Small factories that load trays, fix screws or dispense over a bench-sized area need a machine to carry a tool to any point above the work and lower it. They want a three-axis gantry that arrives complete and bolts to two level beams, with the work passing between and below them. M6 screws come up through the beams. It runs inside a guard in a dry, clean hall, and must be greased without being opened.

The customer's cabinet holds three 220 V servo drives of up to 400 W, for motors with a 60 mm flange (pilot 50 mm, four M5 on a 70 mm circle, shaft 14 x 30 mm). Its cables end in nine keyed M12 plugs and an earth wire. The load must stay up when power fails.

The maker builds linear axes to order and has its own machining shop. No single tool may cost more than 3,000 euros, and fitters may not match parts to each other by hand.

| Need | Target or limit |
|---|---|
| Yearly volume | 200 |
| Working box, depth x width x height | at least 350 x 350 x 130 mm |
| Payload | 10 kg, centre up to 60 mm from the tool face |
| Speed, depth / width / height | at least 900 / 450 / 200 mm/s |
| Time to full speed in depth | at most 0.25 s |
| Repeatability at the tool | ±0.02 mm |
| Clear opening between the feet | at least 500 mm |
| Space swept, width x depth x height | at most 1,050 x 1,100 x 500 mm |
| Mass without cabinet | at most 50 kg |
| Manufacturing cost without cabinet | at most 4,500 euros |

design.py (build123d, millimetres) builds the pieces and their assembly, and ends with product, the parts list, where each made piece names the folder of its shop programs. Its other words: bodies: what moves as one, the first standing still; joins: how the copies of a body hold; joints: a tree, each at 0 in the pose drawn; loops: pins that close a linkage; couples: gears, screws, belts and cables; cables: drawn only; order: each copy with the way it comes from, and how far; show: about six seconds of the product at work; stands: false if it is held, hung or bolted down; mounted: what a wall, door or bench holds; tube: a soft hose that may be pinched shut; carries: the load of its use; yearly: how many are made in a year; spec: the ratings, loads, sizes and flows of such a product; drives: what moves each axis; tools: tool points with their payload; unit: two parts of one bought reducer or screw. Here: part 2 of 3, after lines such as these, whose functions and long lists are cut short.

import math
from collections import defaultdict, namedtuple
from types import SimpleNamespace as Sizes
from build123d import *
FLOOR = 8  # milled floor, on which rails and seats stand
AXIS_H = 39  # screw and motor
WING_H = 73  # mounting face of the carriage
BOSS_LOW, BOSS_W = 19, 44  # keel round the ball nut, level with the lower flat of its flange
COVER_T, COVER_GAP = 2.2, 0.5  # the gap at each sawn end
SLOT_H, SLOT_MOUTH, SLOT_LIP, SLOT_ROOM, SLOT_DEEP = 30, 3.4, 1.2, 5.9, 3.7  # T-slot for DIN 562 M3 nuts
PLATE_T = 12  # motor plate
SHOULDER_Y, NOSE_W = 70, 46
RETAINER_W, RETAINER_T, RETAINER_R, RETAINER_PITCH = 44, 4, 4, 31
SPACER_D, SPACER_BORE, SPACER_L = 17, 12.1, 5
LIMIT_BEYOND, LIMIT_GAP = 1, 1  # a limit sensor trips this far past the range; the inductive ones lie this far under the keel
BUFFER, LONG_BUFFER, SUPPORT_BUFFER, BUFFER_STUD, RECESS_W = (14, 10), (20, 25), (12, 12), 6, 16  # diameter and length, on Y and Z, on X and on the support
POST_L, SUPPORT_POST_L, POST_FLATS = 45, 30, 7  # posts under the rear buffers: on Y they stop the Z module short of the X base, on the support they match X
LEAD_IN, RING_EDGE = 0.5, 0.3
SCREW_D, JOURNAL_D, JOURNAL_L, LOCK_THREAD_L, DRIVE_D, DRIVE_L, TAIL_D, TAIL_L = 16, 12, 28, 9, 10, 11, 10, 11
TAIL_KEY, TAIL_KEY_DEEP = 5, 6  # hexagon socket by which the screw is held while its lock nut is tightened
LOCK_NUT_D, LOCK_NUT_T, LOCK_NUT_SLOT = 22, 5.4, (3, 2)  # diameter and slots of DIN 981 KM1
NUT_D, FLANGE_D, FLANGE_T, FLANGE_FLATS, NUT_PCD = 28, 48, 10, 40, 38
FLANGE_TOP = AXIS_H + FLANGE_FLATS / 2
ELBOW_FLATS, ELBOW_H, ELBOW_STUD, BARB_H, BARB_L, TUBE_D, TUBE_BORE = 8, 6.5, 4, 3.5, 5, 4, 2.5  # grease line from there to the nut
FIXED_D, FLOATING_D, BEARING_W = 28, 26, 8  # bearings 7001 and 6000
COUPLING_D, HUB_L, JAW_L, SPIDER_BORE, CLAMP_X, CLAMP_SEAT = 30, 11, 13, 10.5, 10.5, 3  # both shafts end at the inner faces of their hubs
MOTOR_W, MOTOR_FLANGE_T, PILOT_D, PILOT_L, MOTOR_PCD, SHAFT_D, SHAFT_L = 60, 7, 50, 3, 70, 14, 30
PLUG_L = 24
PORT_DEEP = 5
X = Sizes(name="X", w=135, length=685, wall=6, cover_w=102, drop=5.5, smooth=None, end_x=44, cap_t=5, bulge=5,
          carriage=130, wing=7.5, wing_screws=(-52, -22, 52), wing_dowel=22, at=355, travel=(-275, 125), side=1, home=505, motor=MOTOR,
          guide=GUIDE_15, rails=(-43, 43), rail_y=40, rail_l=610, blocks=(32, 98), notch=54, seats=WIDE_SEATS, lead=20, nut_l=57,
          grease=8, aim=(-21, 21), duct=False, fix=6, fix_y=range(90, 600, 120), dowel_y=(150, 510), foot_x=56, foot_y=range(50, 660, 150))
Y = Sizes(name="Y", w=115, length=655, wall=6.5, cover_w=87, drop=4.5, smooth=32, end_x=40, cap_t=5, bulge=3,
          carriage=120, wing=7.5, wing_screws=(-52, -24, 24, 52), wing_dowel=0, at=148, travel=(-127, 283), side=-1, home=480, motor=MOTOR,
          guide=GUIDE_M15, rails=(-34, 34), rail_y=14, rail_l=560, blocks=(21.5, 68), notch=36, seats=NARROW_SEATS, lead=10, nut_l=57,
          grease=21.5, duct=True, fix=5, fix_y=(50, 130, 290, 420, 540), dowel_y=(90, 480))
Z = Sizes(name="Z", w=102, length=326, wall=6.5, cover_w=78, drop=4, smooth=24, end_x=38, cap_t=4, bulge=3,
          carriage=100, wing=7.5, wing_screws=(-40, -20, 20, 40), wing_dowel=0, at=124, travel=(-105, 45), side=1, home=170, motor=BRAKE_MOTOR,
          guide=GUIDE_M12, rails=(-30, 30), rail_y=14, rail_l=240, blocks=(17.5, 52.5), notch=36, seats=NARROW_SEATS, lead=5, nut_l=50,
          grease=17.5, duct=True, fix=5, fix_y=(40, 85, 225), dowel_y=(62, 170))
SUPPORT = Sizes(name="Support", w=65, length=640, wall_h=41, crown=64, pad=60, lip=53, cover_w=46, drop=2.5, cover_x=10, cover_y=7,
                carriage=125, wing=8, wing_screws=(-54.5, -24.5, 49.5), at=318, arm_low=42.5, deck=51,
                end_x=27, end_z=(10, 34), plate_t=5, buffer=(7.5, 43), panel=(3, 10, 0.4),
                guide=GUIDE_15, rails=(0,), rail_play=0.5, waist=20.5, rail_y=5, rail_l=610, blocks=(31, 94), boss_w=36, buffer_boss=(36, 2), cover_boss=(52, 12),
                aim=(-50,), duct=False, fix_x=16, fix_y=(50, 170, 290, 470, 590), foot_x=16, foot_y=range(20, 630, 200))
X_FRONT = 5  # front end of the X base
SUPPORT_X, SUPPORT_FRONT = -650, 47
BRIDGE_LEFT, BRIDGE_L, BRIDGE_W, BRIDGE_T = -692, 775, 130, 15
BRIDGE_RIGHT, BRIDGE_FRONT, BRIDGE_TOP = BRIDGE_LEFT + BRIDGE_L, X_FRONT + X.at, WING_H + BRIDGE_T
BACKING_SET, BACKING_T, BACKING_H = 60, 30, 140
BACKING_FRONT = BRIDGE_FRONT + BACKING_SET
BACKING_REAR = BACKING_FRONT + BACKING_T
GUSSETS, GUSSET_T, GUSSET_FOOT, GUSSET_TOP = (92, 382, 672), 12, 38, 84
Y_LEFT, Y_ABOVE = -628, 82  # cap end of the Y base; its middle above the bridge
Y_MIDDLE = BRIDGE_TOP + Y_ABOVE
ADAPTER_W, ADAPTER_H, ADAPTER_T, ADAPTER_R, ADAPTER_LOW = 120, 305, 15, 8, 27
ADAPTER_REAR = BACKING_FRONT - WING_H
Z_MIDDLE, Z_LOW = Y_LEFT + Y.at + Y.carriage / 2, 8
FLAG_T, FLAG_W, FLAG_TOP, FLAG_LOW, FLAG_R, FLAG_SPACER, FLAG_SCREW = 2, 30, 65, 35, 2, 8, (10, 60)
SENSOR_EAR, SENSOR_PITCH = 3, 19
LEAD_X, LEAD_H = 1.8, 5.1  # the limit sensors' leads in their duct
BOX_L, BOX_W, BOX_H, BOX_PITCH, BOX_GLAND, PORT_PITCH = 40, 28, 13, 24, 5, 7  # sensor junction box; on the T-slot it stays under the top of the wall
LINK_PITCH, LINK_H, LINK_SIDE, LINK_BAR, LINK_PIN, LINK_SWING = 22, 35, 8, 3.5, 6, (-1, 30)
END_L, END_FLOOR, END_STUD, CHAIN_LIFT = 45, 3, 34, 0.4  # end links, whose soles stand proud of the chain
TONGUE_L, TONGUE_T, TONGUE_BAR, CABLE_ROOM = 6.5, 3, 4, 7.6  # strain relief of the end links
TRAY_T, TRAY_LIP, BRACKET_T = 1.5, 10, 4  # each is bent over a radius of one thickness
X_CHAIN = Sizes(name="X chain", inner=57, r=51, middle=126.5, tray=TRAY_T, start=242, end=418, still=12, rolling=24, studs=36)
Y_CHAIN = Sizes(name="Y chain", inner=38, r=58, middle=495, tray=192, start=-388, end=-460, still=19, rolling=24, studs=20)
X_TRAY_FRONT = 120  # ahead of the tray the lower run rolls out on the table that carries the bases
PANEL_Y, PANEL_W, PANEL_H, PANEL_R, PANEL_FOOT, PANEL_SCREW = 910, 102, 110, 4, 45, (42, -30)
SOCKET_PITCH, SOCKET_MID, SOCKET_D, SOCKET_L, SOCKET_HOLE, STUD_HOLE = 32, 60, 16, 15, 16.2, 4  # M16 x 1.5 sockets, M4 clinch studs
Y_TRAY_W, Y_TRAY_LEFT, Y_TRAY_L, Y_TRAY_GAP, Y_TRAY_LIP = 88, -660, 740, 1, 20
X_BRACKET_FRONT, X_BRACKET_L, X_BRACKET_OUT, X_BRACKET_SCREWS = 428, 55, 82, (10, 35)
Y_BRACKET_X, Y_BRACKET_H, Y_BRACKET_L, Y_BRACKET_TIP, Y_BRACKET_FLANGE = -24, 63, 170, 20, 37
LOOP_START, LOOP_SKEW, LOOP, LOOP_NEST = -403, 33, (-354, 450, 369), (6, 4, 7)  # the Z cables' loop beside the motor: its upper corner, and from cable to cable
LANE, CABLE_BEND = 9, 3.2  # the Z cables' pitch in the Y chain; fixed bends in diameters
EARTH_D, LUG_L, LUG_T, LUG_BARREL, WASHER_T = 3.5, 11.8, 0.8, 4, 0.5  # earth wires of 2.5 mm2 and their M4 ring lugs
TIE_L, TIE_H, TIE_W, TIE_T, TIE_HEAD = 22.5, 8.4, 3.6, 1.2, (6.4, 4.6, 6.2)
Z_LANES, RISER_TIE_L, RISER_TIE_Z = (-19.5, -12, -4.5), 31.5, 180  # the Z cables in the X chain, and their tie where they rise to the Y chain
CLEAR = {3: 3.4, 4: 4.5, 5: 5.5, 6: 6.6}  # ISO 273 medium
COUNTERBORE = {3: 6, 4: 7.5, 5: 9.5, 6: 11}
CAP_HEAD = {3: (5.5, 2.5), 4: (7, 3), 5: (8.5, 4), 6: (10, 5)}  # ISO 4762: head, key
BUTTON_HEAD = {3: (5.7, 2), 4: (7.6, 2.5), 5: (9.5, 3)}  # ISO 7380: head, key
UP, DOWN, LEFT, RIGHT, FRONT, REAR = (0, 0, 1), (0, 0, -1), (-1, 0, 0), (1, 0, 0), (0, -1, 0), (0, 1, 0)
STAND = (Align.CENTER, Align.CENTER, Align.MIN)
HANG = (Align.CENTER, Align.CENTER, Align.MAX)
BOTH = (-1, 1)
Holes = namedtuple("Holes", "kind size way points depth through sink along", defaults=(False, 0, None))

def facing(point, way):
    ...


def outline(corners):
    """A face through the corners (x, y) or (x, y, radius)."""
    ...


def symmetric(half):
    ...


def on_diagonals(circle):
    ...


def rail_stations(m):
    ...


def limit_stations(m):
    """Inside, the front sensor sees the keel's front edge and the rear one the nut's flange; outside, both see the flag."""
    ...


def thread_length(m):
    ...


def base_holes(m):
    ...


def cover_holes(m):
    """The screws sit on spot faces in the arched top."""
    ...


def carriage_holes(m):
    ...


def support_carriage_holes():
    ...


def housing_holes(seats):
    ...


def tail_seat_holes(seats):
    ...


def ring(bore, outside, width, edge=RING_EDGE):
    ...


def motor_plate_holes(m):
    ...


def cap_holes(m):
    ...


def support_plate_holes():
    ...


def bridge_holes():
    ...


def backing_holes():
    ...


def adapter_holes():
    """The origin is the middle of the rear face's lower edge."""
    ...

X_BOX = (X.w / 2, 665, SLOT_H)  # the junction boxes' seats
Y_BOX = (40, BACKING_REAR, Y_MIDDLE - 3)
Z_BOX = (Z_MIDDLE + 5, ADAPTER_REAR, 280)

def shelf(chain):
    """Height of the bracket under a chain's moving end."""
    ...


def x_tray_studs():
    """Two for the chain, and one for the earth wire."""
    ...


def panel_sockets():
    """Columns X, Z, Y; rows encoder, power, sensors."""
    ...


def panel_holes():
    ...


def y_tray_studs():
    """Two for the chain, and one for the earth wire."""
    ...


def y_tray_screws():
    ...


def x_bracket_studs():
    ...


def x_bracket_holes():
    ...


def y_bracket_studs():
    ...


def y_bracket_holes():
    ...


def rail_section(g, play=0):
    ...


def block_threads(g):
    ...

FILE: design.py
def make_guide_block(g):
    with BuildPart() as part:
        with Locations((0, 0, g.gap)):
            Box(g.block_w, g.steel_l, g.top - g.gap, align=STAND)
            chamfer(part.edges().filter_by(Axis.Y).group_by(Axis.Z)[-1], 0.02 * g.top)
            Box(0.97 * g.block_w, g.block_l, 0.95 * (g.top - g.gap), align=STAND)  # ball returns and wipers
        with BuildSketch(Plane.XZ):
            add(rail_section(g, 0.15))
        extrude(amount=g.block_l, both=True, mode=Mode.SUBTRACT)
        with Locations(*block_threads(g)):
            Cylinder(g.screw / 2, g.deep, align=HANG, mode=Mode.SUBTRACT)
        if g.port:
            with Locations(facing((0, g.block_l / 2, g.port), REAR)):
                Cylinder(2, PORT_DEEP, align=HANG, mode=Mode.SUBTRACT)
            with Locations((0, g.block_l / 2 - PORT_DEEP, g.port)):  # on to the balls
                Cylinder(0.75, g.port - g.h, align=HANG, mode=Mode.SUBTRACT)
    return part.part


def turned(corners):
    """A solid of revolution about z through the corners (radius, z)."""
    with BuildPart() as part:
        with BuildSketch(Plane.XZ):
            add(outline(corners))
        revolve(axis=Axis.Z)
    return part.part


def make_ball_screw(m):
    """z = 0 on the shoulder for the fixed bearings."""
    top, tip, relief = thread_length(m), -JOURNAL_L - DRIVE_L, LOCK_THREAD_L - JOURNAL_L
    drive, journal, thread, tail, groove = DRIVE_D / 2, JOURNAL_D / 2, SCREW_D / 2, TAIL_D / 2, top + BEARING_W
    with BuildPart() as part:
        add(turned([(0, tip), (drive - 0.5, tip), (drive, tip + 0.5), (drive, -JOURNAL_L), (journal - 0.5, -JOURNAL_L), (journal, 0.5 - JOURNAL_L),
                    (journal, relief), (journal - 0.7, relief), (journal - 0.7, relief + 1.5), (journal, relief + 1.5), (journal, 0),
                    (thread - 0.4, 0), (thread, 0.4), (thread, top - 0.8), (thread - 0.8, top), (tail, top),
                    (tail, groove), (tail - 0.2, groove), (tail - 0.2, groove + 1.1), (tail, groove + 1.1),  # DIN 471
                    (tail, top + TAIL_L - 0.5), (tail - 0.5, top + TAIL_L), (0, top + TAIL_L)]))
        with BuildSketch(Plane.XY.offset(top + TAIL_L)):
            RegularPolygon(TAIL_KEY / 2, 6, major_radius=False)
        extrude(amount=-TAIL_KEY_DEEP, mode=Mode.SUBTRACT)
    return part.part


def make_ball_nut(m):
    """z = 0 on the flange's seating face."""
    with BuildPart() as part:
        with BuildSketch():
            Circle(FLANGE_D / 2)
            Rectangle(FLANGE_D, FLANGE_FLATS, mode=Mode.INTERSECT)
            with Locations(*on_diagonals(NUT_PCD), *[(s * NUT_PCD / 2, 0) for s in BOTH]):
                Circle(CLEAR[5] / 2, mode=Mode.SUBTRACT)
        extrude(amount=-FLANGE_T)
        Cylinder(NUT_D / 2 - 0.01, m.nut_l - FLANGE_T, align=STAND)  # g6
        chamfer(part.edges().sort_by(Axis.Z)[-1], 0.8)
        Hole(SCREW_D / 2)
        with Locations((0, 0, -FLANGE_T), (0, 0, m.nut_l - FLANGE_T)):  # seats of the wipers
            Cylinder(SCREW_D / 2 + 3, 2, mode=Mode.SUBTRACT)
        with Locations(facing((0, FLANGE_FLATS / 2, -FLANGE_T / 2), REAR)):  # M6 grease port in the flange's flat
            Cylinder(3, 8, align=HANG, mode=Mode.SUBTRACT)
            Cylinder(1.5, FLANGE_FLATS / 2, align=HANG, mode=Mode.SUBTRACT)
    return part.part


def make_grease_nipple():
    with BuildPart() as part:
        with BuildSketch():
            RegularPolygon(3.5, 6, major_radius=False)
        extrude(amount=3)
        Cylinder(3, 6, align=HANG)
        with Locations((0, 0, 3)):
            CounterSinkHole(0.75, 2.5, counter_sink_angle=90)
    return part.part


def make_block_nipple():
    """Its funnel leans 45 degrees toward +x."""
    neck = 3.5
    with BuildPart() as part:
        with BuildSketch():
            RegularPolygon(3, 6, major_radius=False)
        extrude(amount=5)
        Cylinder(2, PORT_DEEP - 1, align=HANG)
        head = Pos(0, 0, neck) * Rot(0, 45, 0) * Pos(0, 0, 6)
        with Locations(head):
            Cylinder(2.5, 6, align=HANG)
            CounterSinkHole(0.6, 1.9, 6, counter_sink_angle=90)
        with Locations((0, 0, neck + 0.5)):
            Cylinder(0.9, neck + PORT_DEEP, align=HANG, mode=Mode.SUBTRACT)
    return part.part


def make_grease_elbow():  # its hose tail points to +y, and is drawn without the barb
    with BuildPart() as part:
        with BuildSketch():
            RegularPolygon(ELBOW_FLATS / 2, 6, major_radius=False)
        extrude(amount=ELBOW_H)
        Cylinder(3, ELBOW_STUD, align=HANG)
        with Locations(facing((0, 0, BARB_H), REAR)):
            Cylinder(TUBE_BORE / 2, ELBOW_FLATS / 2 + BARB_L, align=STAND)
            Cylinder(0.8, ELBOW_FLATS / 2 + BARB_L, align=STAND, mode=Mode.SUBTRACT)
        with Locations((0, 0, BARB_H + 1)):
            Cylinder(1.5, ELBOW_H + ELBOW_STUD, align=HANG, mode=Mode.SUBTRACT)
    return part.part


def grease_line(m):
    """Where the two elbows stand: on the carriage's deck, and on the nut's flange."""
    x, y, _ = carriage_holes(m)["elbow"].points[0]
    return Vector(x, y, FLANGE_TOP), Vector(0, m.carriage - m.notch + FLANGE_T / 2, FLANGE_TOP)


def tube_length(m):
    deck, nut = grease_line(m)
    return math.floor((nut - deck).length) - ELBOW_FLATS


def make_grease_tube(m):
    return ring(TUBE_BORE, TUBE_D, tube_length(m), 0.1)


def make_fixed_inner_ring():
    return ring(JOURNAL_D, 17.1, BEARING_W)


def outer_ring(inner, outside):  # one solid with the balls and the shields
    a, b, rim = inner / 2 + 0.05, outside / 2, outside / 2 - 2.4
    return turned([(a, 0.3), (rim, 0.3), (rim, 0), (b - 0.3, 0), (b, 0.3), (b, BEARING_W - 0.3), (b - 0.3, BEARING_W), (rim, BEARING_W), (rim, BEARING_W - 0.3), (a, BEARING_W - 0.3)])


def make_fixed_outer_ring():
    return outer_ring(17.1, FIXED_D)


def make_floating_inner_ring():
    return ring(TAIL_D, 15.1, BEARING_W)


def make_floating_outer_ring():
    return outer_ring(15.1, FLOATING_D)


def make_circlip():
    groove = TAIL_D / 2 - 0.2
    with BuildPart() as part:
        with BuildSketch():
            with Locations((0, 0.4)):
                Circle(groove + 1.4)
            Rectangle(8.4, 2 * groove, align=(Align.CENTER, Align.MAX))
            Circle(groove + 3.3, mode=Mode.INTERSECT)
            Circle(groove, mode=Mode.SUBTRACT)
            Rectangle(2.4, 2 * groove, align=(Align.CENTER, Align.MAX), mode=Mode.SUBTRACT)
            with Locations((-2.7, -6), (2.7, -6)):
                Circle(0.75, mode=Mode.SUBTRACT)
        extrude(amount=1)
    return part.part


def make_bearing_lock_nut():  # its locking ring is left out
    wide, deep = LOCK_NUT_SLOT
    with BuildPart() as part:
        add(ring(JOURNAL_D, LOCK_NUT_D, LOCK_NUT_T, 0.5))
        with PolarLocations(LOCK_NUT_D / 2, 4):
            Box(2 * deep, wide, LOCK_NUT_T, align=STAND, mode=Mode.SUBTRACT)
    return part.part


def sectors(middles, span):
    with BuildSketch(mode=Mode.PRIVATE) as face:
        for middle in middles:
            add(outline([(0, 0)] + [(COUPLING_D * math.cos(math.radians(middle + s * span / 2)), COUPLING_D * math.sin(math.radians(middle + s * span / 2))) for s in BOTH]))
        Circle(COUPLING_D / 2, mode=Mode.INTERSECT)
        Circle(9, mode=Mode.SUBTRACT)
    return face.sketch


def make_coupling_hub(bore):
    """Slit clamping hub with three jaws; z = 0 on its outer face."""
    with BuildPart() as part:
        add(ring(bore, COUPLING_D, HUB_L))
        with BuildSketch(Plane.XY.offset(HUB_L - 1)):
            add(sectors((0, 120, 240), 36))
        extrude(amount=JAW_L)
        Box(COUPLING_D, 1.2, HUB_L, align=(Align.MAX, Align.CENTER, Align.MIN), mode=Mode.SUBTRACT)
        with Locations(facing((-CLAMP_X, -CLAMP_SEAT, HUB_L / 2), FRONT)):
            Cylinder(COUNTERBORE[4] / 2, COUPLING_D, align=STAND, mode=Mode.SUBTRACT)
            Cylinder(CLEAR[4] / 2, CLAMP_SEAT, align=HANG, mode=Mode.SUBTRACT)
            Cylinder(2, COUPLING_D, align=HANG, mode=Mode.SUBTRACT)
    return part.part


def make_coupling_spider():  # drawn as squeezed between the jaws
    with BuildPart() as part:
        with BuildSketch():
            add(sectors(range(30, 360, 60), 24))
            Circle(9)
            Circle(SPIDER_BORE / 2, mode=Mode.SUBTRACT)
        extrude(amount=JAW_L)
    return part.part


def make_buffer(d, length):  # pad, steel disc and stud as one solid
    r = d / 2
    return turned([(0, -BUFFER_STUD), (1.6, -BUFFER_STUD), (2, 0.4 - BUFFER_STUD), (2, 0), (r, 0), (r, length, 1.5), (0, length)])


def make_stop_post(length):
    with BuildPart() as part:
        with BuildSketch():
            RegularPolygon(POST_FLATS / 2, 6, major_radius=False)
        extrude(amount=length)
        Cylinder(2, BUFFER_STUD, align=HANG)
        with Locations((0, 0, length)):
            Cylinder(2, BUFFER_STUD + 2, align=HANG, mode=Mode.SUBTRACT)
    return part.part


# ---------------------------------------------------------------- bought: motors and electrics
def make_motor(motor):
    """z = 0 on the flange's face, the shaft toward -z and the sockets toward +y."""
    half = MOTOR_W / 2
    with BuildPart() as part:
        with BuildSketch() as body:
            Rectangle(MOTOR_W, MOTOR_W)
            chamfer(body.vertices(), 10)
            with Locations(*on_diagonals(MOTOR_PCD)):  # channels for the screws
                Circle(5.5, mode=Mode.SUBTRACT)
        extrude(amount=motor.length)
        add(turned([(0, 0), (38, 0), (38, motor.length - 5), (29, motor.length), (0, motor.length)]), mode=Mode.INTERSECT)
        for z in (MOTOR_FLANGE_T + 3, motor.seam):  # seams of the front shield and the encoder's cap
            with BuildSketch(Plane.XY.offset(z)):
                Rectangle(MOTOR_W + 2, MOTOR_W + 2)
                Rectangle(MOTOR_W - 1.2, MOTOR_W - 1.2, mode=Mode.SUBTRACT)
            extrude(amount=0.8, mode=Mode.SUBTRACT)
        with Locations(*[(s * 16, -half, z) for s in BOTH for z in (motor.seam + 6,)]):  # latches of the cap
            Box(4, 3, 4, mode=Mode.SUBTRACT)
        with BuildSketch():
            RectangleRounded(MOTOR_W, MOTOR_W, 4)
            with Locations(*on_diagonals(MOTOR_PCD)):
                Circle(CLEAR[5] / 2, mode=Mode.SUBTRACT)
        extrude(amount=MOTOR_FLANGE_T)
        Cylinder(PILOT_D / 2 - 0.01, PILOT_L, align=HANG)  # h7
        chamfer(part.edges().sort_by(Axis.Z)[0], LEAD_IN)
        with Locations(*[facing((0, half, z), REAR) for z in (motor.power, motor.encoder)]):  # M12 sockets
            Box(18, 18, 2, align=STAND)
            Cylinder(6, 10, align=STAND)
        add(make_motor_rotor(0.05), mode=Mode.SUBTRACT)
    return part.part


def make_motor_rotor(gap=0):  # windings, bearings, encoder and brake are left out
    shaft, magnets = SHAFT_D / 2 + gap, 15 + 10 * gap
    return turned([(0, -SHAFT_L), (shaft - 0.5, -SHAFT_L), (shaft, 0.5 - SHAFT_L), (shaft, 12 - gap), (magnets, 12 - gap), (magnets, 52 + gap), (shaft, 52 + gap), (shaft, 80 + gap), (0, 80 + gap)])


def make_motor_plug():
    return turned([(6, 0), (8, 0), (8, 11), (7, 11), (7, 18), (5.5, PLUG_L), (0, PLUG_L), (0, 8.5), (6, 8.5)])


def make_home_sensor():
    """x = 0 on the base's side, z as on the module; the flag runs through its slot."""
    with BuildPart() as part:
        with BuildSketch(Plane.YZ):
            with Locations((0, SLOT_H)):
                SlotCenterToCenter(SENSOR_PITCH, 7.5)
                with GridLocations(SENSOR_PITCH, 1, 2, 1):
                    Circle(CLEAR[3] / 2, mode=Mode.SUBTRACT)
        extrude(amount=SENSOR_EAR)
        with BuildSketch(Plane.XZ):
            gap, low, top = FLAG_SPACER + FLAG_T / 2, SLOT_H - 6, SLOT_H + 12
            add(outline([(0, low), (15, low, 1), (15, top, 1), (gap + 2.5, top), (gap + 2.5, FLAG_LOW - 2), (gap - 2.5, FLAG_LOW - 2), (gap - 2.5, top), (0, top)]))
        extrude(amount=5, both=True)
    return part.part


def make_limit_sensor():  # inductive and potted, so that grease does not matter; it bridges the duct and senses the keel above it
    with BuildPart() as part:
        with BuildSketch():
            SlotCenterToCenter(SENSOR_PITCH, 8)
            with GridLocations(SENSOR_PITCH, 1, 2, 1):
                Circle(CLEAR[3] / 2, mode=Mode.SUBTRACT)
        extrude(amount=SENSOR_EAR)
        Box(12, 8, BOSS_LOW - LIMIT_GAP - FLOOR, align=STAND)
        with Locations((LEAD_X, 0, 0)):
            Box(3.8, 8, 4.4, align=HANG)  # outlet of the lead
    return part.part


def make_junction_box():  # its four glands face +x
    with BuildPart() as part:
        with BuildSketch():
            RectangleRounded(BOX_L, BOX_W, 1.5)
            with GridLocations(BOX_PITCH, 1, 2, 1):
                Circle(CLEAR[3] / 2, mode=Mode.SUBTRACT)
        extrude(amount=BOX_H)
        with BuildSketch(Plane.YZ.offset(BOX_L / 2)):
            with Locations((0, BOX_H / 2)):
                with GridLocations(PORT_PITCH, 1, 4, 1):
                    Circle(3.2)
        extrude(amount=BOX_GLAND)
    return part.part


def make_panel_socket(pins):  # z = 0 on the panel's outer face; its back is potted on the cable
    with BuildPart() as part:
        with BuildSketch():
            RegularPolygon(9.5, 6, major_radius=False)
        extrude(amount=4)
        Cylinder(SOCKET_D / 2, SOCKET_L, align=HANG)
        Cylinder(6, 15, align=STAND)
        with BuildSketch(Plane.XY.offset(15)):
            Circle(4.5)
            with PolarLocations(2.6, pins):
                Circle(0.5, mode=Mode.SUBTRACT)
            with Locations((0, 4.5)):  # key
                Rectangle(1.4, 1.6, mode=Mode.SUBTRACT)
        extrude(amount=-8, mode=Mode.SUBTRACT)
    return part.part


def make_cable_tie(length):
    with BuildPart() as part:
        with BuildSketch():
            SlotOverall(length + 2 * TIE_T, TIE_H + 2 * TIE_T)
            SlotOverall(length, TIE_H, mode=Mode.SUBTRACT)
        extrude(amount=TIE_W / 2, both=True)
        with Locations((0, TIE_H / 2, 0)):
            Box(*TIE_HEAD, align=(Align.CENTER, Align.MIN, Align.CENTER))
    return part.part


def make_chain_tie(chain):
    half, low, top = chain.inner / 2 - 0.45, -CABLE_ROOM / 2 - TONGUE_T, CABLE_ROOM / 2
    with BuildPart() as part:
        with BuildSketch(Plane.YZ):
            add(outline(symmetric([(half + TIE_T, low - TIE_T, TIE_T), (half + TIE_T, top + TIE_T, 3)])))
            add(outline(symmetric([(half, low), (half, top, 2)])), mode=Mode.SUBTRACT)
        extrude(amount=TIE_W / 2, both=True)
        with Locations(Plane.YZ.location * Pos(0, low, 0)):
            Box(*TIE_HEAD, align=(Align.CENTER, Align.MAX, Align.CENTER))
    return part.part


def make_earth_lug():  # the wire leaves along x
    with BuildPart() as part:
        with BuildSketch():
            Circle(4.25)
            Rectangle(7.6, 3.4, align=(Align.MIN, Align.CENTER))
            Circle(2.15, mode=Mode.SUBTRACT)
        extrude(amount=LUG_T)
        with BuildSketch(Plane.YZ.offset(LUG_L)):
            with Locations((0, LUG_BARREL / 2 + 0.1)):
                Circle(LUG_BARREL / 2)
                Circle(LUG_BARREL / 2 - LUG_T, mode=Mode.SUBTRACT)
        extrude(amount=-4.8)
    return part.part


def make_serrated_washer():  # without its teeth
    return ring(4.3, 8, WASHER_T, 0.1)


def make_flag_spacer():
    return ring(3.2, 6, FLAG_SPACER, 0.2)


# ---------------------------------------------------------------- bought: cable chains
# A link turns about y at its origin and has its pins at x = LINK_PITCH; the chain bends toward +z.
def chain_sides(chain, rear=None, front=None):
    """Side plates: an outer cheek with the eye and an inner cheek with the pin. An end link has a plain tail in place of one."""
    h, p, inner, cheek = LINK_H / 2, LINK_PITCH, chain.inner / 2, LINK_SIDE / 2
    a, b = rear or (13 if front else 8.4), front or p - 5.4
    with BuildPart() as part:
        with BuildSketch(Plane.XZ.offset(inner)):
            add(outline([(a, -h), (b, -h), (b, h), (a, h)]))
        extrude(amount=LINK_SIDE)
        if not front:
            with BuildSketch(Plane.XZ.offset(inner)):
                add(outline([(b, -h), (p, -h), (p + 8, 5 - h), (p + 8, 0), (p - 1.5, h), (b, h)]))
            extrude(amount=cheek - 0.15)
            with Locations(facing((p, -inner, 0), FRONT)):
                Cylinder(LINK_PIN / 2 - 0.05, cheek + 3.1, align=STAND)
        if not rear:
            with BuildSketch(Plane.XZ.offset(inner + cheek)):
                heel = [(2, -h)] if front else [(-5, 3 - h), (0, -h)]  # the moving end swings both ways
                add(outline([*heel, (a, -h), (a, h), (4.5, h), (-5, 0)]))
            extrude(amount=cheek)
            with Locations(facing((0, -inner - cheek, 0), FRONT)):
                Cylinder(LINK_PIN / 2, 3.3, align=STAND, mode=Mode.SUBTRACT)
        mirror(about=Plane.XZ)
    return part.part


def make_chain_link(chain):
    h = LINK_H / 2
    with BuildPart() as part:
        add(chain_sides(chain))
        with BuildSketch(Plane.XY.offset(-h)):  # outer crossbar, with its latches
            with Locations((LINK_PITCH / 2, 0)):
                Rectangle(18, chain.inner - 0.6)
            with Locations((14, 0)):
                Rectangle(10, chain.inner + 1)
            with Locations(*[(LINK_PITCH / 2, s * (chain.inner / 2 - 5)) for s in BOTH]):
                Rectangle(7, 3, mode=Mode.SUBTRACT)
        extrude(amount=LINK_BAR)
        with BuildSketch(Plane.XY.offset(h)):  # inner crossbar
            with Locations((LINK_PITCH / 2, 0)):
                Rectangle(12, chain.inner - 0.6)
            with Locations((13, 0)):
                Rectangle(8, chain.inner + 1)
        extrude(amount=-LINK_BAR)
    return part.part


def tie_tongue(chain, x, way):
    """A crossbar between the side plates, with a tongue to which the cables are tied."""
    half, back, tip = chain.inner / 2, x - way * TONGUE_BAR, x + way * TONGUE_L
    side = [(back, half + 1), (x, half + 1), (x, half - 0.5), (tip, half - 0.5)]
    return outline(side + [(a, -b) for a, b in reversed(side)])


def make_chain_fixed_end(chain):
    tail = LINK_PITCH - END_L
    with BuildPart() as part:
        add(chain_sides(chain, rear=tail))
        with BuildSketch(Plane.XY.offset(-LINK_H / 2 - CHAIN_LIFT)):
            with Locations((tail, 0)):
                Rectangle(END_L - 8, chain.inner + 2 * LINK_SIDE, align=(Align.MIN, Align.CENTER))
            with Locations(*[(LINK_PITCH - END_STUD, s * chain.studs / 2) for s in BOTH]):
                Circle(CLEAR[4] / 2, mode=Mode.SUBTRACT)
        extrude(amount=END_FLOOR)
        with BuildSketch(Plane.XY.offset(-CABLE_ROOM / 2)):
            add(tie_tongue(chain, tail, -1))
        extrude(amount=-TONGUE_T)
    return part.part


def make_chain_moving_end(chain):
    with BuildPart() as part:
        add(chain_sides(chain, front=END_L))
        with BuildSketch(Plane.XY.offset(LINK_H / 2 + CHAIN_LIFT)):
            with Locations((END_L, 0)):
                Rectangle(END_L - 10, chain.inner + 2 * LINK_SIDE, align=(Align.MAX, Align.CENTER))
            with Locations(*[(END_STUD, s * chain.studs / 2) for s in BOTH]):
                Circle(CLEAR[4] / 2, mode=Mode.SUBTRACT)
        extrude(amount=-END_FLOOR)
        with BuildSketch(Plane.XY.offset(CABLE_ROOM / 2)):
            add(tie_tongue(chain, END_L, 1))
        extrude(amount=TONGUE_T)
    return part.part


def chain_pins(chain, travel=0):
    """The rolling links' pins: along the lower run from the first one, and up. The bend rolls half as far as the axis travels."""

    def on_track(s, run):
        turn = min(max(s - run, 0) / chain.r, math.pi)
        return min(s, run) + chain.r * math.sin(turn) - max(s - run - math.pi * chain.r, 0), chain.r * (1 - math.cos(turn))

    end = chain.start - chain.end - travel
    run = (chain.rolling * LINK_PITCH - math.pi * chain.r + end) / 2
    for _ in range(6):
        s, pins = 0, [(0, 0)]
        for _ in range(chain.rolling):
            for _ in range(6):
                s += LINK_PITCH - math.dist(on_track(s, run), pins[-1])
            pins.append(on_track(s, run))
        run += (end - pins[-1][0]) / 2
    return pins


def chain_slopes(chain, travel=0):
    pins = chain_pins(chain, travel)
    return [math.degrees(math.atan2(abs(b[1] - a[1]), b[0] - a[0])) for a, b in zip(pins, pins[1:])]


def chain_bends(chain, travel=0):
    slopes = chain_slopes(chain, travel)
    return [b - a for a, b in zip([0] + slopes, slopes)]


# ---------------------------------------------------------------- bought: fasteners
def socket_screw(d, length, head, top, key, neck=0):
    with BuildPart() as part:
        add(turned([(0, -length), (0.39 * d, -length), (d / 2, 0.12 * d - length), (d / 2, neck), *head, (0, top)]))
        with BuildSketch(Plane.XY.offset(top)):
            RegularPolygon(key / 2, 6, major_radius=False)
        extrude(amount=-0.55 * (top - neck), mode=Mode.SUBTRACT)
    return part.part


def make_cap_screw(d, length):
    head, key = CAP_HEAD[d]
    return socket_screw(d, length, [(head / 2, 0), (head / 2, 0.9 * d), (0.45 * head, d)], d, key)


def make_button_screw(d, length):
    head, key = BUTTON_HEAD[d]
    return socket_screw(d, length, [(head / 2, 0), (head / 2, 0.1 * d), (0.36 * head, 0.55 * d, 0.5 * d)], 0.55 * d, key)


def make_countersunk_screw(d, length):
    return socket_screw(d, length, [(1.12 * d, 0)], 0, BUTTON_HEAD[d][1], -0.62 * d)


def make_nut(d, flats, height, sides=6):
    with BuildPart() as part:
        with BuildSketch():
            RegularPolygon(flats / 2, sides, major_radius=False, rotation=45 if sides == 4 else 0)
            Circle(d / 2, mode=Mode.SUBTRACT)
        extrude(amount=height)
    return part.part


def make_dowel(d, length):
    with BuildPart() as part:
        Cylinder(d / 2, length, align=STAND)
        chamfer(part.edges().filter_by(GeomType.CIRCLE), d / 10)
    return part.part


def make_lock_nut():
    with BuildPart() as part:
        add(make_nut(4, 7, 3.2))
        add(turned([(2, 3.2), (3.3, 3.2), (3.3, 5, 0.5), (2, 5)]))  # nylon insert
    return part.part


def make_stud(length):
    """A self-clinching stud (type FH-M4, for a 4.0 hole in sheet of 1 mm or more)."""
    # Its ribbed head, 5.9 across, is pressed flush into the underside of the sheet, where it takes the nut's pull and torque; it is left out
    return turned([(0, 0), (2, 0), (2, length - 0.5), (1.55, length), (0, length)])


# ---------------------------------------------------------------- fitting: each copy's place and body, in the order of assembly
X.place, X.on, X.moves = Pos(0, X_FRONT, 0), "frame", "bridge"
Y.place, Y.on, Y.moves = Plane((Y_LEFT, BACKING_FRONT, Y_MIDDLE), DOWN, FRONT).location, "bridge", "saddle"
Z.place, Z.on, Z.moves = Plane((Z_MIDDLE, ADAPTER_REAR - ADAPTER_T, Z_LOW), RIGHT, FRONT).location, "saddle", "tool carriage"
SUPPORT.place, SUPPORT.on, SUPPORT.moves = Pos(SUPPORT_X, SUPPORT_FRONT, 0), "frame", "bridge"
CHAIN_AXIS = CHAIN_LIFT + LINK_H / 2
X_CHAIN.place, X_CHAIN.axis = Plane((X_CHAIN.middle, X_CHAIN.start, X_CHAIN.tray + CHAIN_AXIS), FRONT, UP).location, X
Y_CHAIN.place, Y_CHAIN.axis = Plane((Y_CHAIN.start, Y_CHAIN.middle, Y_CHAIN.tray + CHAIN_AXIS), LEFT, UP).location, Y
X.box, Y.box, Z.box = Plane(X_BOX, FRONT, RIGHT).location, Plane(Y_BOX, RIGHT, REAR).location, Plane(Z_BOX, UP, REAR).location
BRIDGE = Pos(BRIDGE_LEFT, BRIDGE_FRONT, WING_H)
BACKING = Pos(BRIDGE_LEFT, BACKING_FRONT, BRIDGE_TOP)
ADAPTER = Pos(Z_MIDDLE, ADAPTER_REAR, ADAPTER_LOW)
X_TRAY, PANEL = Pos(X_CHAIN.middle, X_TRAY_FRONT, 0), Pos(X_CHAIN.middle, PANEL_Y, 0)
Y_TRAY = Pos(Y_TRAY_LEFT, BACKING_REAR, Y_CHAIN.tray - TRAY_T)
X_BRACKET, Y_BRACKET = Pos(BRIDGE_RIGHT, X_BRACKET_FRONT, shelf(X_CHAIN)), Pos(Z_MIDDLE + Y_BRACKET_X, ADAPTER_REAR, shelf(Y_CHAIN))

PLACES, BODIES, JOINS, ORDER = defaultdict(list), defaultdict(list, frame=[]), [], []


def spot(place, *point):
    return [round(v, 4) for v in (place * Pos(*point)).position]


def heading(place, way):
    return [round(b - a, 4) for a, b in zip(place.position, (place * Pos(*way)).position)]


def fit(piece, body, *places):
    """Gives the next copies of a piece their places and their body, and returns their names."""
    names = [f"{piece}-{len(PLACES[piece]) + k + 1}" for k in range(len(places))]
    PLACES[piece] += places
    BODIES[body] += names
    return names


class Bench:
    """Steps of assembly in the frame of one unit. With a name, the unit is built aside."""

    def __init__(self, place, name=None):
        self.place, self.name, self.steps = place, name, [] if name else ORDER

    def at(self, place):
        """The same unit, in the frame of one of its pieces."""
        moved = Bench(self.place * place)
        moved.steps = self.steps
        return moved

    def step(self, names, way, travel):
        self.steps.append({"put": names, "from": heading(self.place, way), "travel": travel})
        return names

    def put(self, piece, body, *places, way=UP, travel=80):
        return self.step(fit(piece, body, *[self.place * place for place in places or [Pos()]]), way, travel)

    def screw(self, length, body, *patterns, head="Cap", travel=80):
        """Screws through the clearance holes of a table."""
        places = [facing(point, holes.way) * Pos(0, 0, -holes.sink) for holes in patterns for point in holes.points]
        return self.put(f"{head} screw M{patterns[0].size}x{length}", body, *places, way=patterns[0].way, travel=travel)

    def dowel(self, length, body, keeper, points, way, deep):
        size = 4 if length == 12 else 5
        for pin in self.put(f"Dowel {size}x{length}", body, *[facing(point, way) * Pos(0, 0, -deep) for point in points], way=way):
            JOINS.append([pin, keeper, "press"])

    def mount(self, unit, way, travel):
        ORDER.append({"group": unit.name, "steps": unit.steps})
        self.step(["@" + unit.name], way, travel)


def heads(size, way, points):
    return Holes("clear", size, way, points, 0)


def on_axis(y, way):
    """A place on a module's screw axis."""
    return Plane((0, y, AXIS_H), RIGHT, way).location


def motor_place(m):
    """The sockets face the base's underside; on X, which lies on the frame, they face the tray."""
    return on_axis(m.length + PLATE_T, REAR) * Rot(0, 0, -90 if m is X else 0)


def side_place(m, y):
    return Pos(m.side * m.w / 2, y, 0) * Rot(0, 0, 0 if m.side > 0 else 180)


def fit_guides(bench, m):
    g, travel = m.guide, m.length - m.at + 20
    bench.put(f"{m.name} rail", m.on, *[Pos(x, m.rail_y, FLOOR) for x in m.rails])
    bench.screw(g.bolt, m.on, heads(g.screw, UP, [(x, m.rail_y + y, FLOOR + g.h - g.sink) for x in m.rails for y in rail_stations(m)]))
    for y, turn, outward in zip(m.blocks, (180, 0), (FRONT, REAR)):
        if not g.port:
            bench.put(f"{m.name} guide block", m.moves, *[Pos(x, m.at + y, FLOOR) for x in m.rails], way=REAR, travel=travel)
            continue
        for x, aim in zip(m.rails, m.aim):  # the nipple on each block's outer end is aimed through a side slot
            block = Bench(m.place * Pos(x, m.at + y, FLOOR), f"{m.name} block {len(PLACES[f'{m.name} guide block']) + 1}")
            block.put(f"{m.name} guide block", m.moves, Rot(0, 0, turn))
            block.put("Block nipple", m.moves, Plane((0, outward[1] * g.block_l / 2, g.port), Vector(UP).rotate(Axis.Y, aim), outward).location, way=outward, travel=20)
            bench.mount(block, REAR, travel)


def fit_bearing(bench, kind, m, place, travel):
    rings = fit(f"{kind} bearing outer ring", m.on, m.place * place) + fit(f"{kind} bearing inner ring", f"{m.name} screw", m.place * place)
    return bench.step(rings, FRONT, travel)

def fit_drive(m):
    """Screw, nut, carriage, both seats and the coupling, built on the bench."""
    rotor, seats, end, flange = f"{m.name} screw", m.seats, m.length, m.at + m.carriage - m.notch
    shoulder, tail = end - SHOULDER_Y, seats.tail_t
    buffer = "Long buffer" if m is X else "Buffer"

    fixed = Bench(m.place, f"{m.name} fixed bearing")
    fixed.put(f"{seats.name} bearing housing", m.on, Pos(0, end, 0))
    for y in (shoulder + BEARING_W, shoulder):
        fit_bearing(fixed, "Fixed", m, on_axis(y, REAR), 30)
    fixed.put("Bearing retainer", m.on, on_axis(shoulder, FRONT), way=FRONT)
    fixed.screw(12, m.on, heads(4, FRONT, [(x, shoulder - RETAINER_T, z) for x, _, z in housing_holes(seats)["retainer"].points]), head="Countersunk")
    stops = [Pos(0, end, 0) * facing(point, FRONT) for point in housing_holes(seats)["buffers"].points]
    if m is Y:
        fixed.put("Stop post", m.on, *stops, way=FRONT)
        stops = [stop * Pos(0, 0, POST_L) for stop in stops]
    fixed.put(buffer, m.on, *stops, way=FRONT)

    floating = Bench(m.place, f"{m.name} tail")
    floating.put(f"{seats.name} tail seat", m.on)
    floating.put(buffer, m.on, *[facing(point, REAR) for point in tail_seat_holes(seats)["buffers"].points], way=REAR)

    bench = Bench(m.place, f"{m.name} drive")
    bench.step(fit(f"{m.name} ball screw", rotor, m.place * on_axis(shoulder, FRONT)) + fit(f"{m.name} ball nut", m.moves, m.place * on_axis(flange, FRONT)), UP, 80)
    slide, nipple, (deck, nut) = bench.at(Pos(0, m.at, 0)), carriage_holes(m)["nipple"], grease_line(m)
    deck_elbow, nut_elbow = (Plane(here, (there - here).cross(Vector(UP)), UP).location for here, there in ((deck, nut), (nut, deck)))
    elbows = slide.put("Grease elbow", m.moves, nut_elbow)
    bench.put(f"{m.name} carriage", m.moves, Pos(0, m.at, 0), way=FRONT, travel=m.at + m.carriage + 10)
    bench.screw(20, m.moves, heads(5, REAR, [(x, m.at + y + FLANGE_T, z) for x, y, z in carriage_holes(m)["nut"].points]), head="Button")
    slide.put("Grease nipple", m.moves, facing(nipple.points[0], nipple.way), way=nipple.way)
    elbows = elbows + slide.put("Grease elbow", m.moves, deck_elbow)
    tube = fit(f"{m.name} grease tube", m.moves, slide.place * deck_elbow * facing((0, ELBOW_FLATS / 2, BARB_H), REAR))
    bench.steps.append({"put": tube, "in_place": "threaded"})  # the hose is bowed and pushed onto both tails
    JOINS.extend([*tube, elbow, "press"] for elbow in elbows)
    bench.mount(fixed, REAR, 100)
    bench.put("Bearing spacer", rotor, on_axis(shoulder + 2 * BEARING_W, REAR), way=REAR)
    bench.put("Bearing lock nut", rotor, on_axis(shoulder + 2 * BEARING_W + SPACER_L, REAR), way=REAR)
    hub_y = shoulder + JOURNAL_L
    m.hubs = on_axis(hub_y, REAR), on_axis(hub_y + 2 * HUB_L + JAW_L, FRONT) * Rot(0, 0, 180)
    JOINS.append([*bench.put("Screw hub", rotor, m.hubs[0], way=REAR), f"{m.name} ball screw-1", "clamp"])
    bench.screw(10, rotor, heads(4, UP, [tuple(spot(m.hubs[0], -CLAMP_X, -CLAMP_SEAT, HUB_L / 2))]))
    bench.put("Coupling spider", rotor, on_axis(hub_y + HUB_L, REAR), way=REAR)
    m.motor_hub = bench.put("Motor hub", rotor, m.hubs[1], way=REAR)[0]
    fit_bearing(bench, "Floating", m, on_axis(tail, FRONT), 30)
    JOINS.append([*bench.put("Circlip", rotor, on_axis(tail - BEARING_W, FRONT), way=FRONT), f"{m.name} ball screw-1", "snap"])
    bench.mount(floating, FRONT, 60)
    return bench


def fit_module(m):
    """A module without its cover."""
    base, rotor, outward = f"{m.name} base", f"{m.name} screw", (m.side, 0, 0)
    bench = Bench(m.place, f"{m.name} module")
    bench.put(base, m.on)
    fit_guides(bench, m)
    bench.dowel(12, m.on, base + "-1", base_holes(m)["seat dowels"].points, UP, 7)
    outside = [m.home] if m.duct else sorted([m.home, *limit_stations(m)])
    sensor_screws = [y + s * SENSOR_PITCH / 2 for y in outside for s in BOTH]
    for y in sensor_screws + [X_BOX[1] - X_FRONT + s * BOX_PITCH / 2 for s in BOTH if m is X]:
        bench.put("Square nut M3", m.on, side_place(m, y) * Plane((-SLOT_LIP, 0, SLOT_H), UP, LEFT).location, way=REAR, travel=m.length - y + 10)
    bench.put("Home sensor", m.on, side_place(m, m.home), way=outward)
    if m.duct:
        bench.put("Limit sensor", m.on, *[Pos(0, y, FLOOR) * Rot(0, 0, turn) for y, turn in zip(limit_stations(m), (0, 180))])
        bench.screw(10, m.on, heads(3, UP, [(x, y, z + SENSOR_EAR) for x, y, z in base_holes(m)["limit sensors"].points]))
    else:
        bench.put("Slotted limit sensor", m.on, *[side_place(m, y) for y in limit_stations(m)], way=outward)
    bench.screw(6, m.on, heads(3, outward, [(m.side * (m.w / 2 + SENSOR_EAR), y, SLOT_H) for y in sensor_screws]), head="Button")
    bench.mount(fit_drive(m), UP, 90)
    bench.at(Pos(0, m.at, 0)).screw(m.guide.block_bolt, m.moves, carriage_holes(m)["inner blocks"], carriage_holes(m)["outer blocks"])
    bench.at(Pos(0, m.length, 0)).screw(20, m.on, housing_holes(m.seats)["feet"])
    bench.screw(20, m.on, tail_seat_holes(m.seats)["feet"])
    bench.put("Flag spacer", m.moves, *[Pos(0, m.at, 0) * facing(point, outward) for point in carriage_holes(m)["flag"].points], way=outward)
    bench.put("Sensor flag", m.moves, side_place(m, m.at + m.carriage / 2))
    bench.screw(16, m.moves, heads(3, outward, [(x + m.side * (FLAG_SPACER + FLAG_T), m.at + y, z) for x, y, z in carriage_holes(m)["flag"].points]), head="Button")

    plate = bench.at(Pos(0, m.length, 0))
    plate.put(f"{m.name} motor plate", m.on, way=REAR)
    plate.screw(16, m.on, motor_plate_holes(m)["housing"])
    plate.screw(20, m.on, motor_plate_holes(m)["base"], head="Button")
    motor = "Brake motor" if m is Z else "Motor"
    m.by = bench.step(fit(motor, m.on, m.place * motor_place(m)) + fit(f"{motor} rotor", rotor, m.place * motor_place(m)), REAR, 50)
    plate.screw(16, m.on, heads(5, REAR, [(x, y + MOTOR_FLANGE_T, z) for x, y, z in motor_plate_holes(m)["motor"].points]), head="Black cap", travel=150)
    bench.screw(10, rotor, heads(4, UP, [tuple(spot(m.hubs[1], -CLAMP_X, -CLAMP_SEAT, HUB_L / 2))]))
    JOINS.append([m.motor_hub, m.by[1], "clamp"])
    bench.put(f"{m.name} cap", m.on, way=FRONT)
    bench.screw(10, m.on, cap_holes(m)["screws"], head="Button")
    return bench


def install(m):
    """Screws a module down through its floor, closes it, and plugs its motor in."""
    site = Bench(m.place)
    site.mount(fit_module(m), UP, 100)
    if m is not X:
        site.screw(16, m.on, base_holes(m)["mounting"])
    lid = site.at(Pos(0, COVER_GAP, 0))
    lid.put(f"{m.name} cover", m.on)
    lid.screw(12, m.on, cover_holes(m)["screws"], head="Button")
    motor = Bench(m.place * motor_place(m))
    for plug, z in (("Brake power plug" if m is Z else "Power plug", m.motor.power), ("Encoder plug", m.motor.encoder)):
        motor.put(plug, m.on, facing((0, MOTOR_W / 2 + 2, z), REAR), way=REAR, travel=30)
    box = Bench(m.box)
    box.put("Junction box", m.on, travel=30)
    box.screw(16 if m is X else 20, m.on, heads(3, UP, [(s * BOX_PITCH / 2, 0, BOX_H) for s in BOTH]), travel=30)


def install_support():
    m = SUPPORT
    site = Bench(m.place)
    site.put("Support base", m.on)
    fit_guides(site, m)
    slide = Bench(m.place * Pos(0, m.at, 0))
    slide.put("Support carriage", m.moves)
    slide.screw(m.guide.block_bolt, m.moves, support_carriage_holes()["blocks"])
    for name, place in (("front", m.place), ("rear", m.place * Pos(0, m.length, 0) * Rot(0, 0, 180))):
        plate, end = Bench(place, f"support {name} end"), Bench(place)
        plate.put("Support end plate", m.on)
        stops = [facing(point, REAR) for point in support_plate_holes()["buffers"].points]
        if name == "rear":
            plate.put("Support post", m.on, *stops, way=REAR)
            stops = [stop * Pos(0, 0, SUPPORT_POST_L) for stop in stops]
        plate.put("Support buffer", m.on, *stops, way=REAR)
        end.mount(plate, FRONT, 60)
        end.screw(12, m.on, support_plate_holes()["base"], head="Button")
    lid = site.at(Pos(0, COVER_GAP, 0))
    lid.put("Support cover", m.on)
    lid.screw(10, m.on, cover_holes(m)["screws"], head="Button")


def install_bridge():
    holes = bridge_holes()
    bench = Bench(BRIDGE, "bridge beam")
    bench.put("Bridge plate", "bridge")
    bench.dowel(16, "bridge", "Bridge plate-1", [(x, y, BRIDGE_T) for x, y, _ in holes["backing dowels"].points], UP, 9)
    bench.put("Backing", "bridge", Pos(0, BACKING_SET, BRIDGE_T))
    bench.screw(20, "bridge", holes["backing"])
    bench.put("Gusset", "bridge", *[Pos(x, BACKING_SET + BACKING_T, BRIDGE_T) for x in GUSSETS], way=REAR)
    bench.screw(20, "bridge", holes["gussets"])
    bench.at(Pos(0, BACKING_SET, BRIDGE_T)).screw(20, "bridge", backing_holes()["gussets"])
    Bench(X.place * Pos(0, X.at, 0)).dowel(16, "bridge", "X carriage-1", carriage_holes(X)["dowels"].points, UP, 8)
    site = Bench(BRIDGE)
    site.mount(bench, UP, 60)
    site.screw(20, "bridge", holes["carriages"])
    Bench(BACKING).dowel(16, "bridge", "Backing-1", backing_holes()["module dowels"].points, FRONT, 10)


def install_adapter():
    Bench(Y.place * Pos(0, Y.at, 0)).dowel(16, "saddle", "Y carriage-1", carriage_holes(Y)["dowels"].points, UP, 8)
    site = Bench(ADAPTER)
    site.put("Adapter", "saddle", way=FRONT)
    site.screw(16, "saddle", adapter_holes()["carriage"])
    site.dowel(16, "saddle", "Adapter-1", adapter_holes()["module dowels"].points, FRONT, 10)


def install_sheet(piece, body, place, studs, underside, way):
    """A tray or bracket, with its self-clinching studs pressed in from below."""
    bench = Bench(place, piece.lower())
    bench.put(piece, body)
    for stud in bench.put("Stud M4x12" if piece.endswith("tray") else "Stud M4x15", body, *[Pos(x, y, underside) for x, y in studs], way=DOWN, travel=20):
        JOINS.append([stud, piece + "-1", "press"])
    site = Bench(place)
    site.mount(bench, way, 40)
    return site


def install_trays():
    install_sheet("X chain tray", "frame", X_TRAY, x_tray_studs(), 0, RIGHT)
    site = Bench(PANEL)
    site.put("Socket panel", "frame")
    for kind, (x, z) in zip(["Encoder"] * 3 + ["Power", "Brake power", "Power"] + ["Sensor"] * 3, panel_sockets()):
        site.put(f"{kind} socket", "frame", facing((x, 0, z), REAR), way=REAR, travel=30)
        site.put("Socket nut", "frame", facing((x, -BRACKET_T, z), FRONT), way=FRONT, travel=30)
    site = install_sheet("X chain bracket", "bridge", X_BRACKET, x_bracket_studs(), -BRACKET_T, RIGHT)
    site.screw(12, "bridge", x_bracket_holes()["screws"])
    site = install_sheet("Y chain tray", "bridge", Y_TRAY, y_tray_studs(), 0, UP)
    site.screw(8, "bridge", heads(4, UP, [(x, y, TRAY_T) for x, y in y_tray_screws()]), head="Button")
    site = install_sheet("Y chain bracket", "saddle", Y_BRACKET, y_bracket_studs(), -BRACKET_T, REAR)
    site.screw(12, "saddle", y_bracket_holes()["screws"], head="Button")


def install_chain(chain):
    """The links are sprung open and snapped onto each other's pins, from the fixed end on."""
    site, m, link = Bench(chain.place), chain.axis, f"{chain.name} link"
    pins, first = chain_pins(chain), -chain.still * LINK_PITCH
    site.put(f"{chain.name} fixed end", m.on, Pos(first - LINK_PITCH, 0, 0), travel=30)
    site.put("Lock nut M4", m.on, *[Pos(first - END_STUD, s * chain.studs / 2, END_FLOOR - CHAIN_AXIS) for s in BOTH], travel=40)
    chain.links = [(m.on, chain.place * Pos(first + k * LINK_PITCH, 0, 0)) for k in range(chain.still)]
    chain.links += [(f"{link} {k + 1}", chain.place * Pos(x, 0, z) * Rot(0, -slope, 0)) for k, ((x, z), slope) in enumerate(zip(pins, chain_slopes(chain)))]
    x, z = pins[-1]
    site.put(f"{chain.name} moving end", m.moves, Pos(x, 0, z) * Rot(0, 180, 0), travel=15)
    site.put("Lock nut M4", m.moves, *[Pos(x - END_STUD, s * chain.studs / 2, z + END_FLOOR - CHAIN_AXIS) for s in BOTH], travel=40)
    for body, place in chain.links:
        ORDER.append({"put": fit(link, body, place), "in_place": "opened"})
    lying = [f"{chain.name} fixed end-1"] + [f"{link}-{k + 1}" for k in range(chain.still)]
    JOINS.extend([b, a, "linked"] for a, b in zip(lying, lying[1:]))


def install_earth(place, body, holes, leave):
    """Each lug has a screw of its own, on a spot that is masked from the coat. leave: the wire's way, or None for a screw that awaits the cabinet's lug."""
    site, lugs = Bench(place), [Plane(point, leave or DOWN, holes.way).location for point in holes.points]
    if leave:
        site.put("Earth lug", body, *lugs, way=holes.way, travel=20)
    for piece, lift in (("Serrated washer", 0), ("Cap screw M4x6", WASHER_T)):
        site.put(piece, body, *[lug * Pos(0, 0, lift + (LUG_T if leave else 0)) for lug in lugs], way=holes.way, travel=20)
    return [spot(place * lug, LUG_L, 0, LUG_BARREL / 2) for lug in lugs]


def install_tray_earth(place, body, stud, leave):
    """The same on a tray's own stud."""
    site = Bench(place * Plane((*stud, TRAY_T), leave, UP).location)
    for piece, lift in (("Earth lug", 0), ("Serrated washer", LUG_T), ("Lock nut M4", LUG_T + WASHER_T)):
        site.put(piece, body, Pos(0, 0, lift), travel=20)
    return spot(site.place, LUG_L, 0, LUG_BARREL / 2)


install(X)
install_support()
install_bridge()
install(Y)
install_adapter()
install(Z)
install_trays()
install_earth(PANEL, "frame", panel_holes()["cabinet earth"], None)
PANEL_LUGS = install_earth(PANEL, "frame", panel_holes()["earth"], DOWN)
X.lugs = install_earth(X.place * Pos(0, X.length, 0), X.on, motor_plate_holes(X)["earth"], RIGHT)
Y.lugs = install_earth(BACKING, Y.on, backing_holes()["earth"], RIGHT)
Z.lugs = install_earth(ADAPTER, Z.on, adapter_holes()["earth"], UP)
X_CHAIN.tray_bond = PANEL_LUGS[2], install_tray_earth(X_TRAY, X.on, x_tray_studs()[-1], REAR)
Y_CHAIN.tray_bond = *install_earth(BACKING, Y.on, backing_holes()["tray earth"], LEFT), install_tray_earth(Y_TRAY, Y.on, y_tray_studs()[-1], RIGHT)
X_CHAIN.bracket_bond = Y.lugs[0], *install_earth(X_BRACKET, X.moves, x_bracket_holes()["earth"], LEFT)
Y_CHAIN.bracket_bond = install_earth(ADAPTER, Z.on, adapter_holes()["bracket earth"], LEFT) + install_earth(Y_BRACKET, Y.moves, y_bracket_holes()["earth"], FRONT)
install_chain(X_CHAIN)
install_chain(Y_CHAIN)


# ---------------------------------------------------------------- cables
def run(body, radius, *corners):
    """Points and directions along straight runs between the corners, which are rounded."""
    corners = [Vector(*corner) for corner in corners]
    ways = [(b - a).normalized() for a, b in zip(corners, corners[1:])]
    points = [(corners[0], ways[0])]
    for corner, before, after in zip(corners[1:], ways, ways[1:]):
        half = math.radians(before.get_angle(after)) / 2
        middle = corner + (after - before).normalized() * radius * (1 / math.cos(half) - 1)
        points += [(corner - before * radius * math.tan(half), before), (middle, (before + after).normalized()), (corner + after * radius * math.tan(half), after)]
    points.append((corners[-1], ways[-1]))
    points = points[:1] + [b for a, b in zip(points, points[1:]) if (b[0] - a[0]).length > 0.5]
    return [[body, [round(v, 2) for v in point], [round(v, 3) for v in way]] for point, way in points]


def through_chain(chain, lane):
    """From the fixed to the moving end, and the two points where the cable leaves the end links, to which it is tied."""
    x, z = chain_pins(chain)[-1]
    inside = [[body, spot(place, LINK_PITCH / 2, lane, 0), heading(place, RIGHT)] for body, place in chain.links[chain.still - 1:]]
    return spot(chain.place, -chain.still * LINK_PITCH - END_L, lane, 0), inside, spot(chain.place, x - END_L, lane, z)


def plug_end(m, z):
    return spot(m.place * motor_place(m), 0, MOTOR_W / 2 + 2 + PLUG_L, z)


def port(m, k):
    return spot(m.box, BOX_L / 2 + BOX_GLAND, (k - 1.5) * PORT_PITCH, BOX_H / 2)


def socket_end(m, row):
    """row: -1 encoder, 0 power, 1 sensors."""
    return spot(PANEL, ("XZY".index(m.name) - 1) * SOCKET_PITCH, -SOCKET_L, SOCKET_MID + row * SOCKET_PITCH)


def cable(d, points):
    return {"d": d, "finish": "black rubber", "through": points}


def to_bridge(m, row, lane):
    """From the panel through the X chain."""
    start, (enter, inside, leave) = socket_end(m, row), through_chain(X_CHAIN, lane)
    return run("frame", 40, start, (start[0], start[1] - 40, start[2]), (enter[0], enter[1] + 80, enter[2]), enter) + inside, leave


def x_cable(d, row, end):
    start = socket_end(X, row)
    return cable(d, run("frame", CABLE_BEND * d, start, (start[0], start[1] - 20, start[2]), (start[0], end[1], end[2]), end))


def y_cable(d, row, lane, end):
    points, leave = to_bridge(Y, row, lane)
    turn = leave[1] + 30
    return cable(d, points + run("bridge", CABLE_BEND * d, leave, (leave[0], turn, leave[2]), (end[0], turn, end[2]), end))


def z_cable(d, row, lane, nest, *last):
    """nest: 1 for the outer cable of the loop, -1 for the inner one."""
    points, leave = to_bridge(Z, row, lane)
    enter, inside, out = through_chain(Y_CHAIN, -nest * LANE)
    x, y, z = (middle + nest * step for middle, step in zip(LOOP, LOOP_NEST))
    back = (last[0][0], y - (x - last[0][0]) * math.tan(math.radians(LOOP_SKEW)), z)
    points += run("bridge", CABLE_BEND * d, leave, (leave[0], enter[1], leave[2]), (leave[0], enter[1], enter[2]), enter) + inside
    return cable(d, points + run("saddle", CABLE_BEND * d, out, (LOOP_START, *out[1:]), (x, y, out[2]), (x, y, z), back, (*last[0], z), *last[1:]))


def limit_lead(m, k):
    """Where the lead leaves a limit sensor, to run along the duct and out through the motor plate."""
    x = LEAD_X * (1, -1)[k]
    return spot(m.place, x, limit_stations(m)[k] + 4, LEAD_H)


def side_lead(m, y):
    """Where the lead leaves a slotted sensor."""
    return spot(m.place, m.side * (m.w / 2 + 11), y + 5, SLOT_H - 2)


def x_leads():
    """The front sensor's lead lies in the T-slot; each passes under the sensors behind it."""
    (front, rear), home = (side_lead(X, y) for y in limit_stations(X)), side_lead(X, X.home)
    slot, wall, low, high = X.w / 2 - SLOT_DEEP / 2, X.w / 2 + 3, SLOT_H - 14, SLOT_H - 10
    ways = ([(slot, front[1] + 45, SLOT_H), (slot, home[1] - 80, SLOT_H), (wall, home[1] - 60, SLOT_H), (wall, home[1] - 30, low), (wall, rear[1] + 20, low)],
            [(wall, home[1] + 30, high), (wall, rear[1] + 20, high)],
            [(rear[0] - 2, rear[1] + 35, rear[2])])
    ends = [port(X, k) for k in (3, 2, 1)]
    return [run("frame", 9.5, (x, y, z), (x, y + 10, z), *way, (end[0], end[1] - 10, end[2]), end) for (x, y, z), way, end in zip((front, home, rear), ways, ends)]


def sensor_leads():
    leads = x_leads()
    for k in (0, 1):
        start, end = limit_lead(Y, k), port(Y, 2 - k)
        turn = BRIDGE_RIGHT + 12
        leads.append(run("bridge", 9.5, start, (turn, start[1], start[2]), (turn, end[1], end[2]), end))
        start, end = limit_lead(Z, k), port(Z, 1 - k)
        turn = Z_LOW + Z.length + PLATE_T + 12
        leads.append(run("saddle", 9.5, start, (start[0], start[1], turn), (end[0], end[1], turn), end))
    (x, y, z), end = side_lead(Y, Y.home), port(Y, 0)
    top, motor_end = Y_MIDDLE + Y.w / 2 + 3, Y_LEFT + Y.length + PLATE_T
    leads.append(run("bridge", 9.5, (x, y, z), (x + 12, y, z), (x + 65, y + 10, top), (motor_end, y + 10, top), (BRIDGE_RIGHT + 14, y + 18, top - 32), (BRIDGE_RIGHT + 14, end[1], end[2]), end))
    (x, y, z), end = side_lead(Z, Z.home), port(Z, 2)
    leads.append(run("saddle", 9.5, (x, y, z), (x, y, z + 10), (x + 5, y + 12, z + 35), (x + 3, end[1] + 20, z + 65), (end[0], end[1] + 20, end[2] - 20),
                     (end[0], end[1] + 20, end[2] + 14), (end[0], end[1], end[2] + 14), end))
    return [cable(3, points) for points in leads]


def sensor_trunks():
    start, end = socket_end(X, 1), port(X, 0)
    out, turn = end[0] + 33, end[1] - 18
    x_trunk = run("frame", 16, start, (start[0], start[1] - 110, start[2]), (out, end[1] + 50, end[2]), (out, turn, end[2]), (end[0], turn, end[2]), end)
    (points, leave), end = to_bridge(Y, 1, 11.5), port(Y, 3)
    y_trunk = points + run("bridge", 16, leave, (leave[0], leave[1] + 38, leave[2]), (leave[0], leave[1] + 38, end[2]), (leave[0], end[1], end[2]), end)
    end = port(Z, 3)
    return [cable(5, x_trunk), cable(5, y_trunk), z_cable(5, 1, Z_LANES[2], -1, end[:2], end)]


def motor_cables():
    power, encoder = plug_end(Z, Z.motor.power), plug_end(Z, Z.motor.encoder)
    return [
        x_cable(7, 0, plug_end(X, X.motor.power)),
        x_cable(6, -1, plug_end(X, X.motor.encoder)),
        y_cable(7, 0, 2.5, plug_end(Y, Y.motor.power)),
        y_cable(6, -1, 21.5, plug_end(Y, Y.motor.encoder)),
        z_cable(7.5, 0, Z_LANES[0], 1, (power[0], power[1] + 37), (power[0], power[1] + 9, power[2]), power),
        z_cable(6, -1, Z_LANES[1], 0, (encoder[0] + LANE + 2, encoder[1] + 40), (encoder[0], encoder[1] + 14, encoder[2]), encoder),
    ]


def earth_wires():
    """From the panel to the X module, through the X chain to the backing, and from there through the Y chain to the adapter."""
    radius, (low, high, _), (_, arrive, depart) = CABLE_BEND * EARTH_D, PANEL_LUGS, Y.lugs
    x, y, z = X.lugs[0]
    to_x = run("frame", radius, high, (*high[:2], z), (high[0], y + 66, z), (x + 12, y + 26, z), (x + 12, y, z), (x, y, z))
    (x, y, z), inside, leave = through_chain(X_CHAIN, -26)
    to_y = run("frame", radius, low, (*low[:2], z), (low[0], low[1] - 40, z), (x, low[1] - 100, z), (x, y, z)) + inside
    x, y, z = leave
    to_y += run("bridge", radius, leave, (x, y + 18, z), (x - 20, y + 18, z), (arrive[0] + 10, *arrive[1:]), arrive)
    (x, y, z), inside, leave = through_chain(Y_CHAIN, 16)
    to_z = run("bridge", radius, depart, (depart[0] + 10, *depart[1:]), (x + 22, y, depart[2]), (x + 22, y, z), (x, y, z)) + inside
    (x, y, z), end = leave, Z.lugs[0]
    to_z += run("saddle", radius, leave, (x + 17, y, z), (*end[:2], z), end)
    return [cable(EARTH_D, points) for points in (to_x, to_y, to_z)]


def earth_bonds():
    """A short wire to each tray and bracket that carries the motor cables."""

    def dog_leg(ends, way):
        start, end = (Vector(*point) for point in ends)
        return run("bridge", radius, start, start + Vector(way) * 9, end - Vector(way) * 9, end)

    radius, (panel, tray) = CABLE_BEND * EARTH_D, X_CHAIN.tray_bond
    adapter, web = Y_CHAIN.bracket_bond
    return [cable(EARTH_D, points) for points in (
        run("frame", radius, panel, (*panel[:2], tray[2] + 6), (tray[0], tray[1] + 25, tray[2] + 6), (tray[0], tray[1] + 8, tray[2]), tray),
        dog_leg(X_CHAIN.bracket_bond, RIGHT),
        dog_leg(Y_CHAIN.tray_bond, LEFT),
        run("saddle", radius, adapter, (web[0], *adapter[1:]), (web[0], web[1] - 12, web[2]), web))]
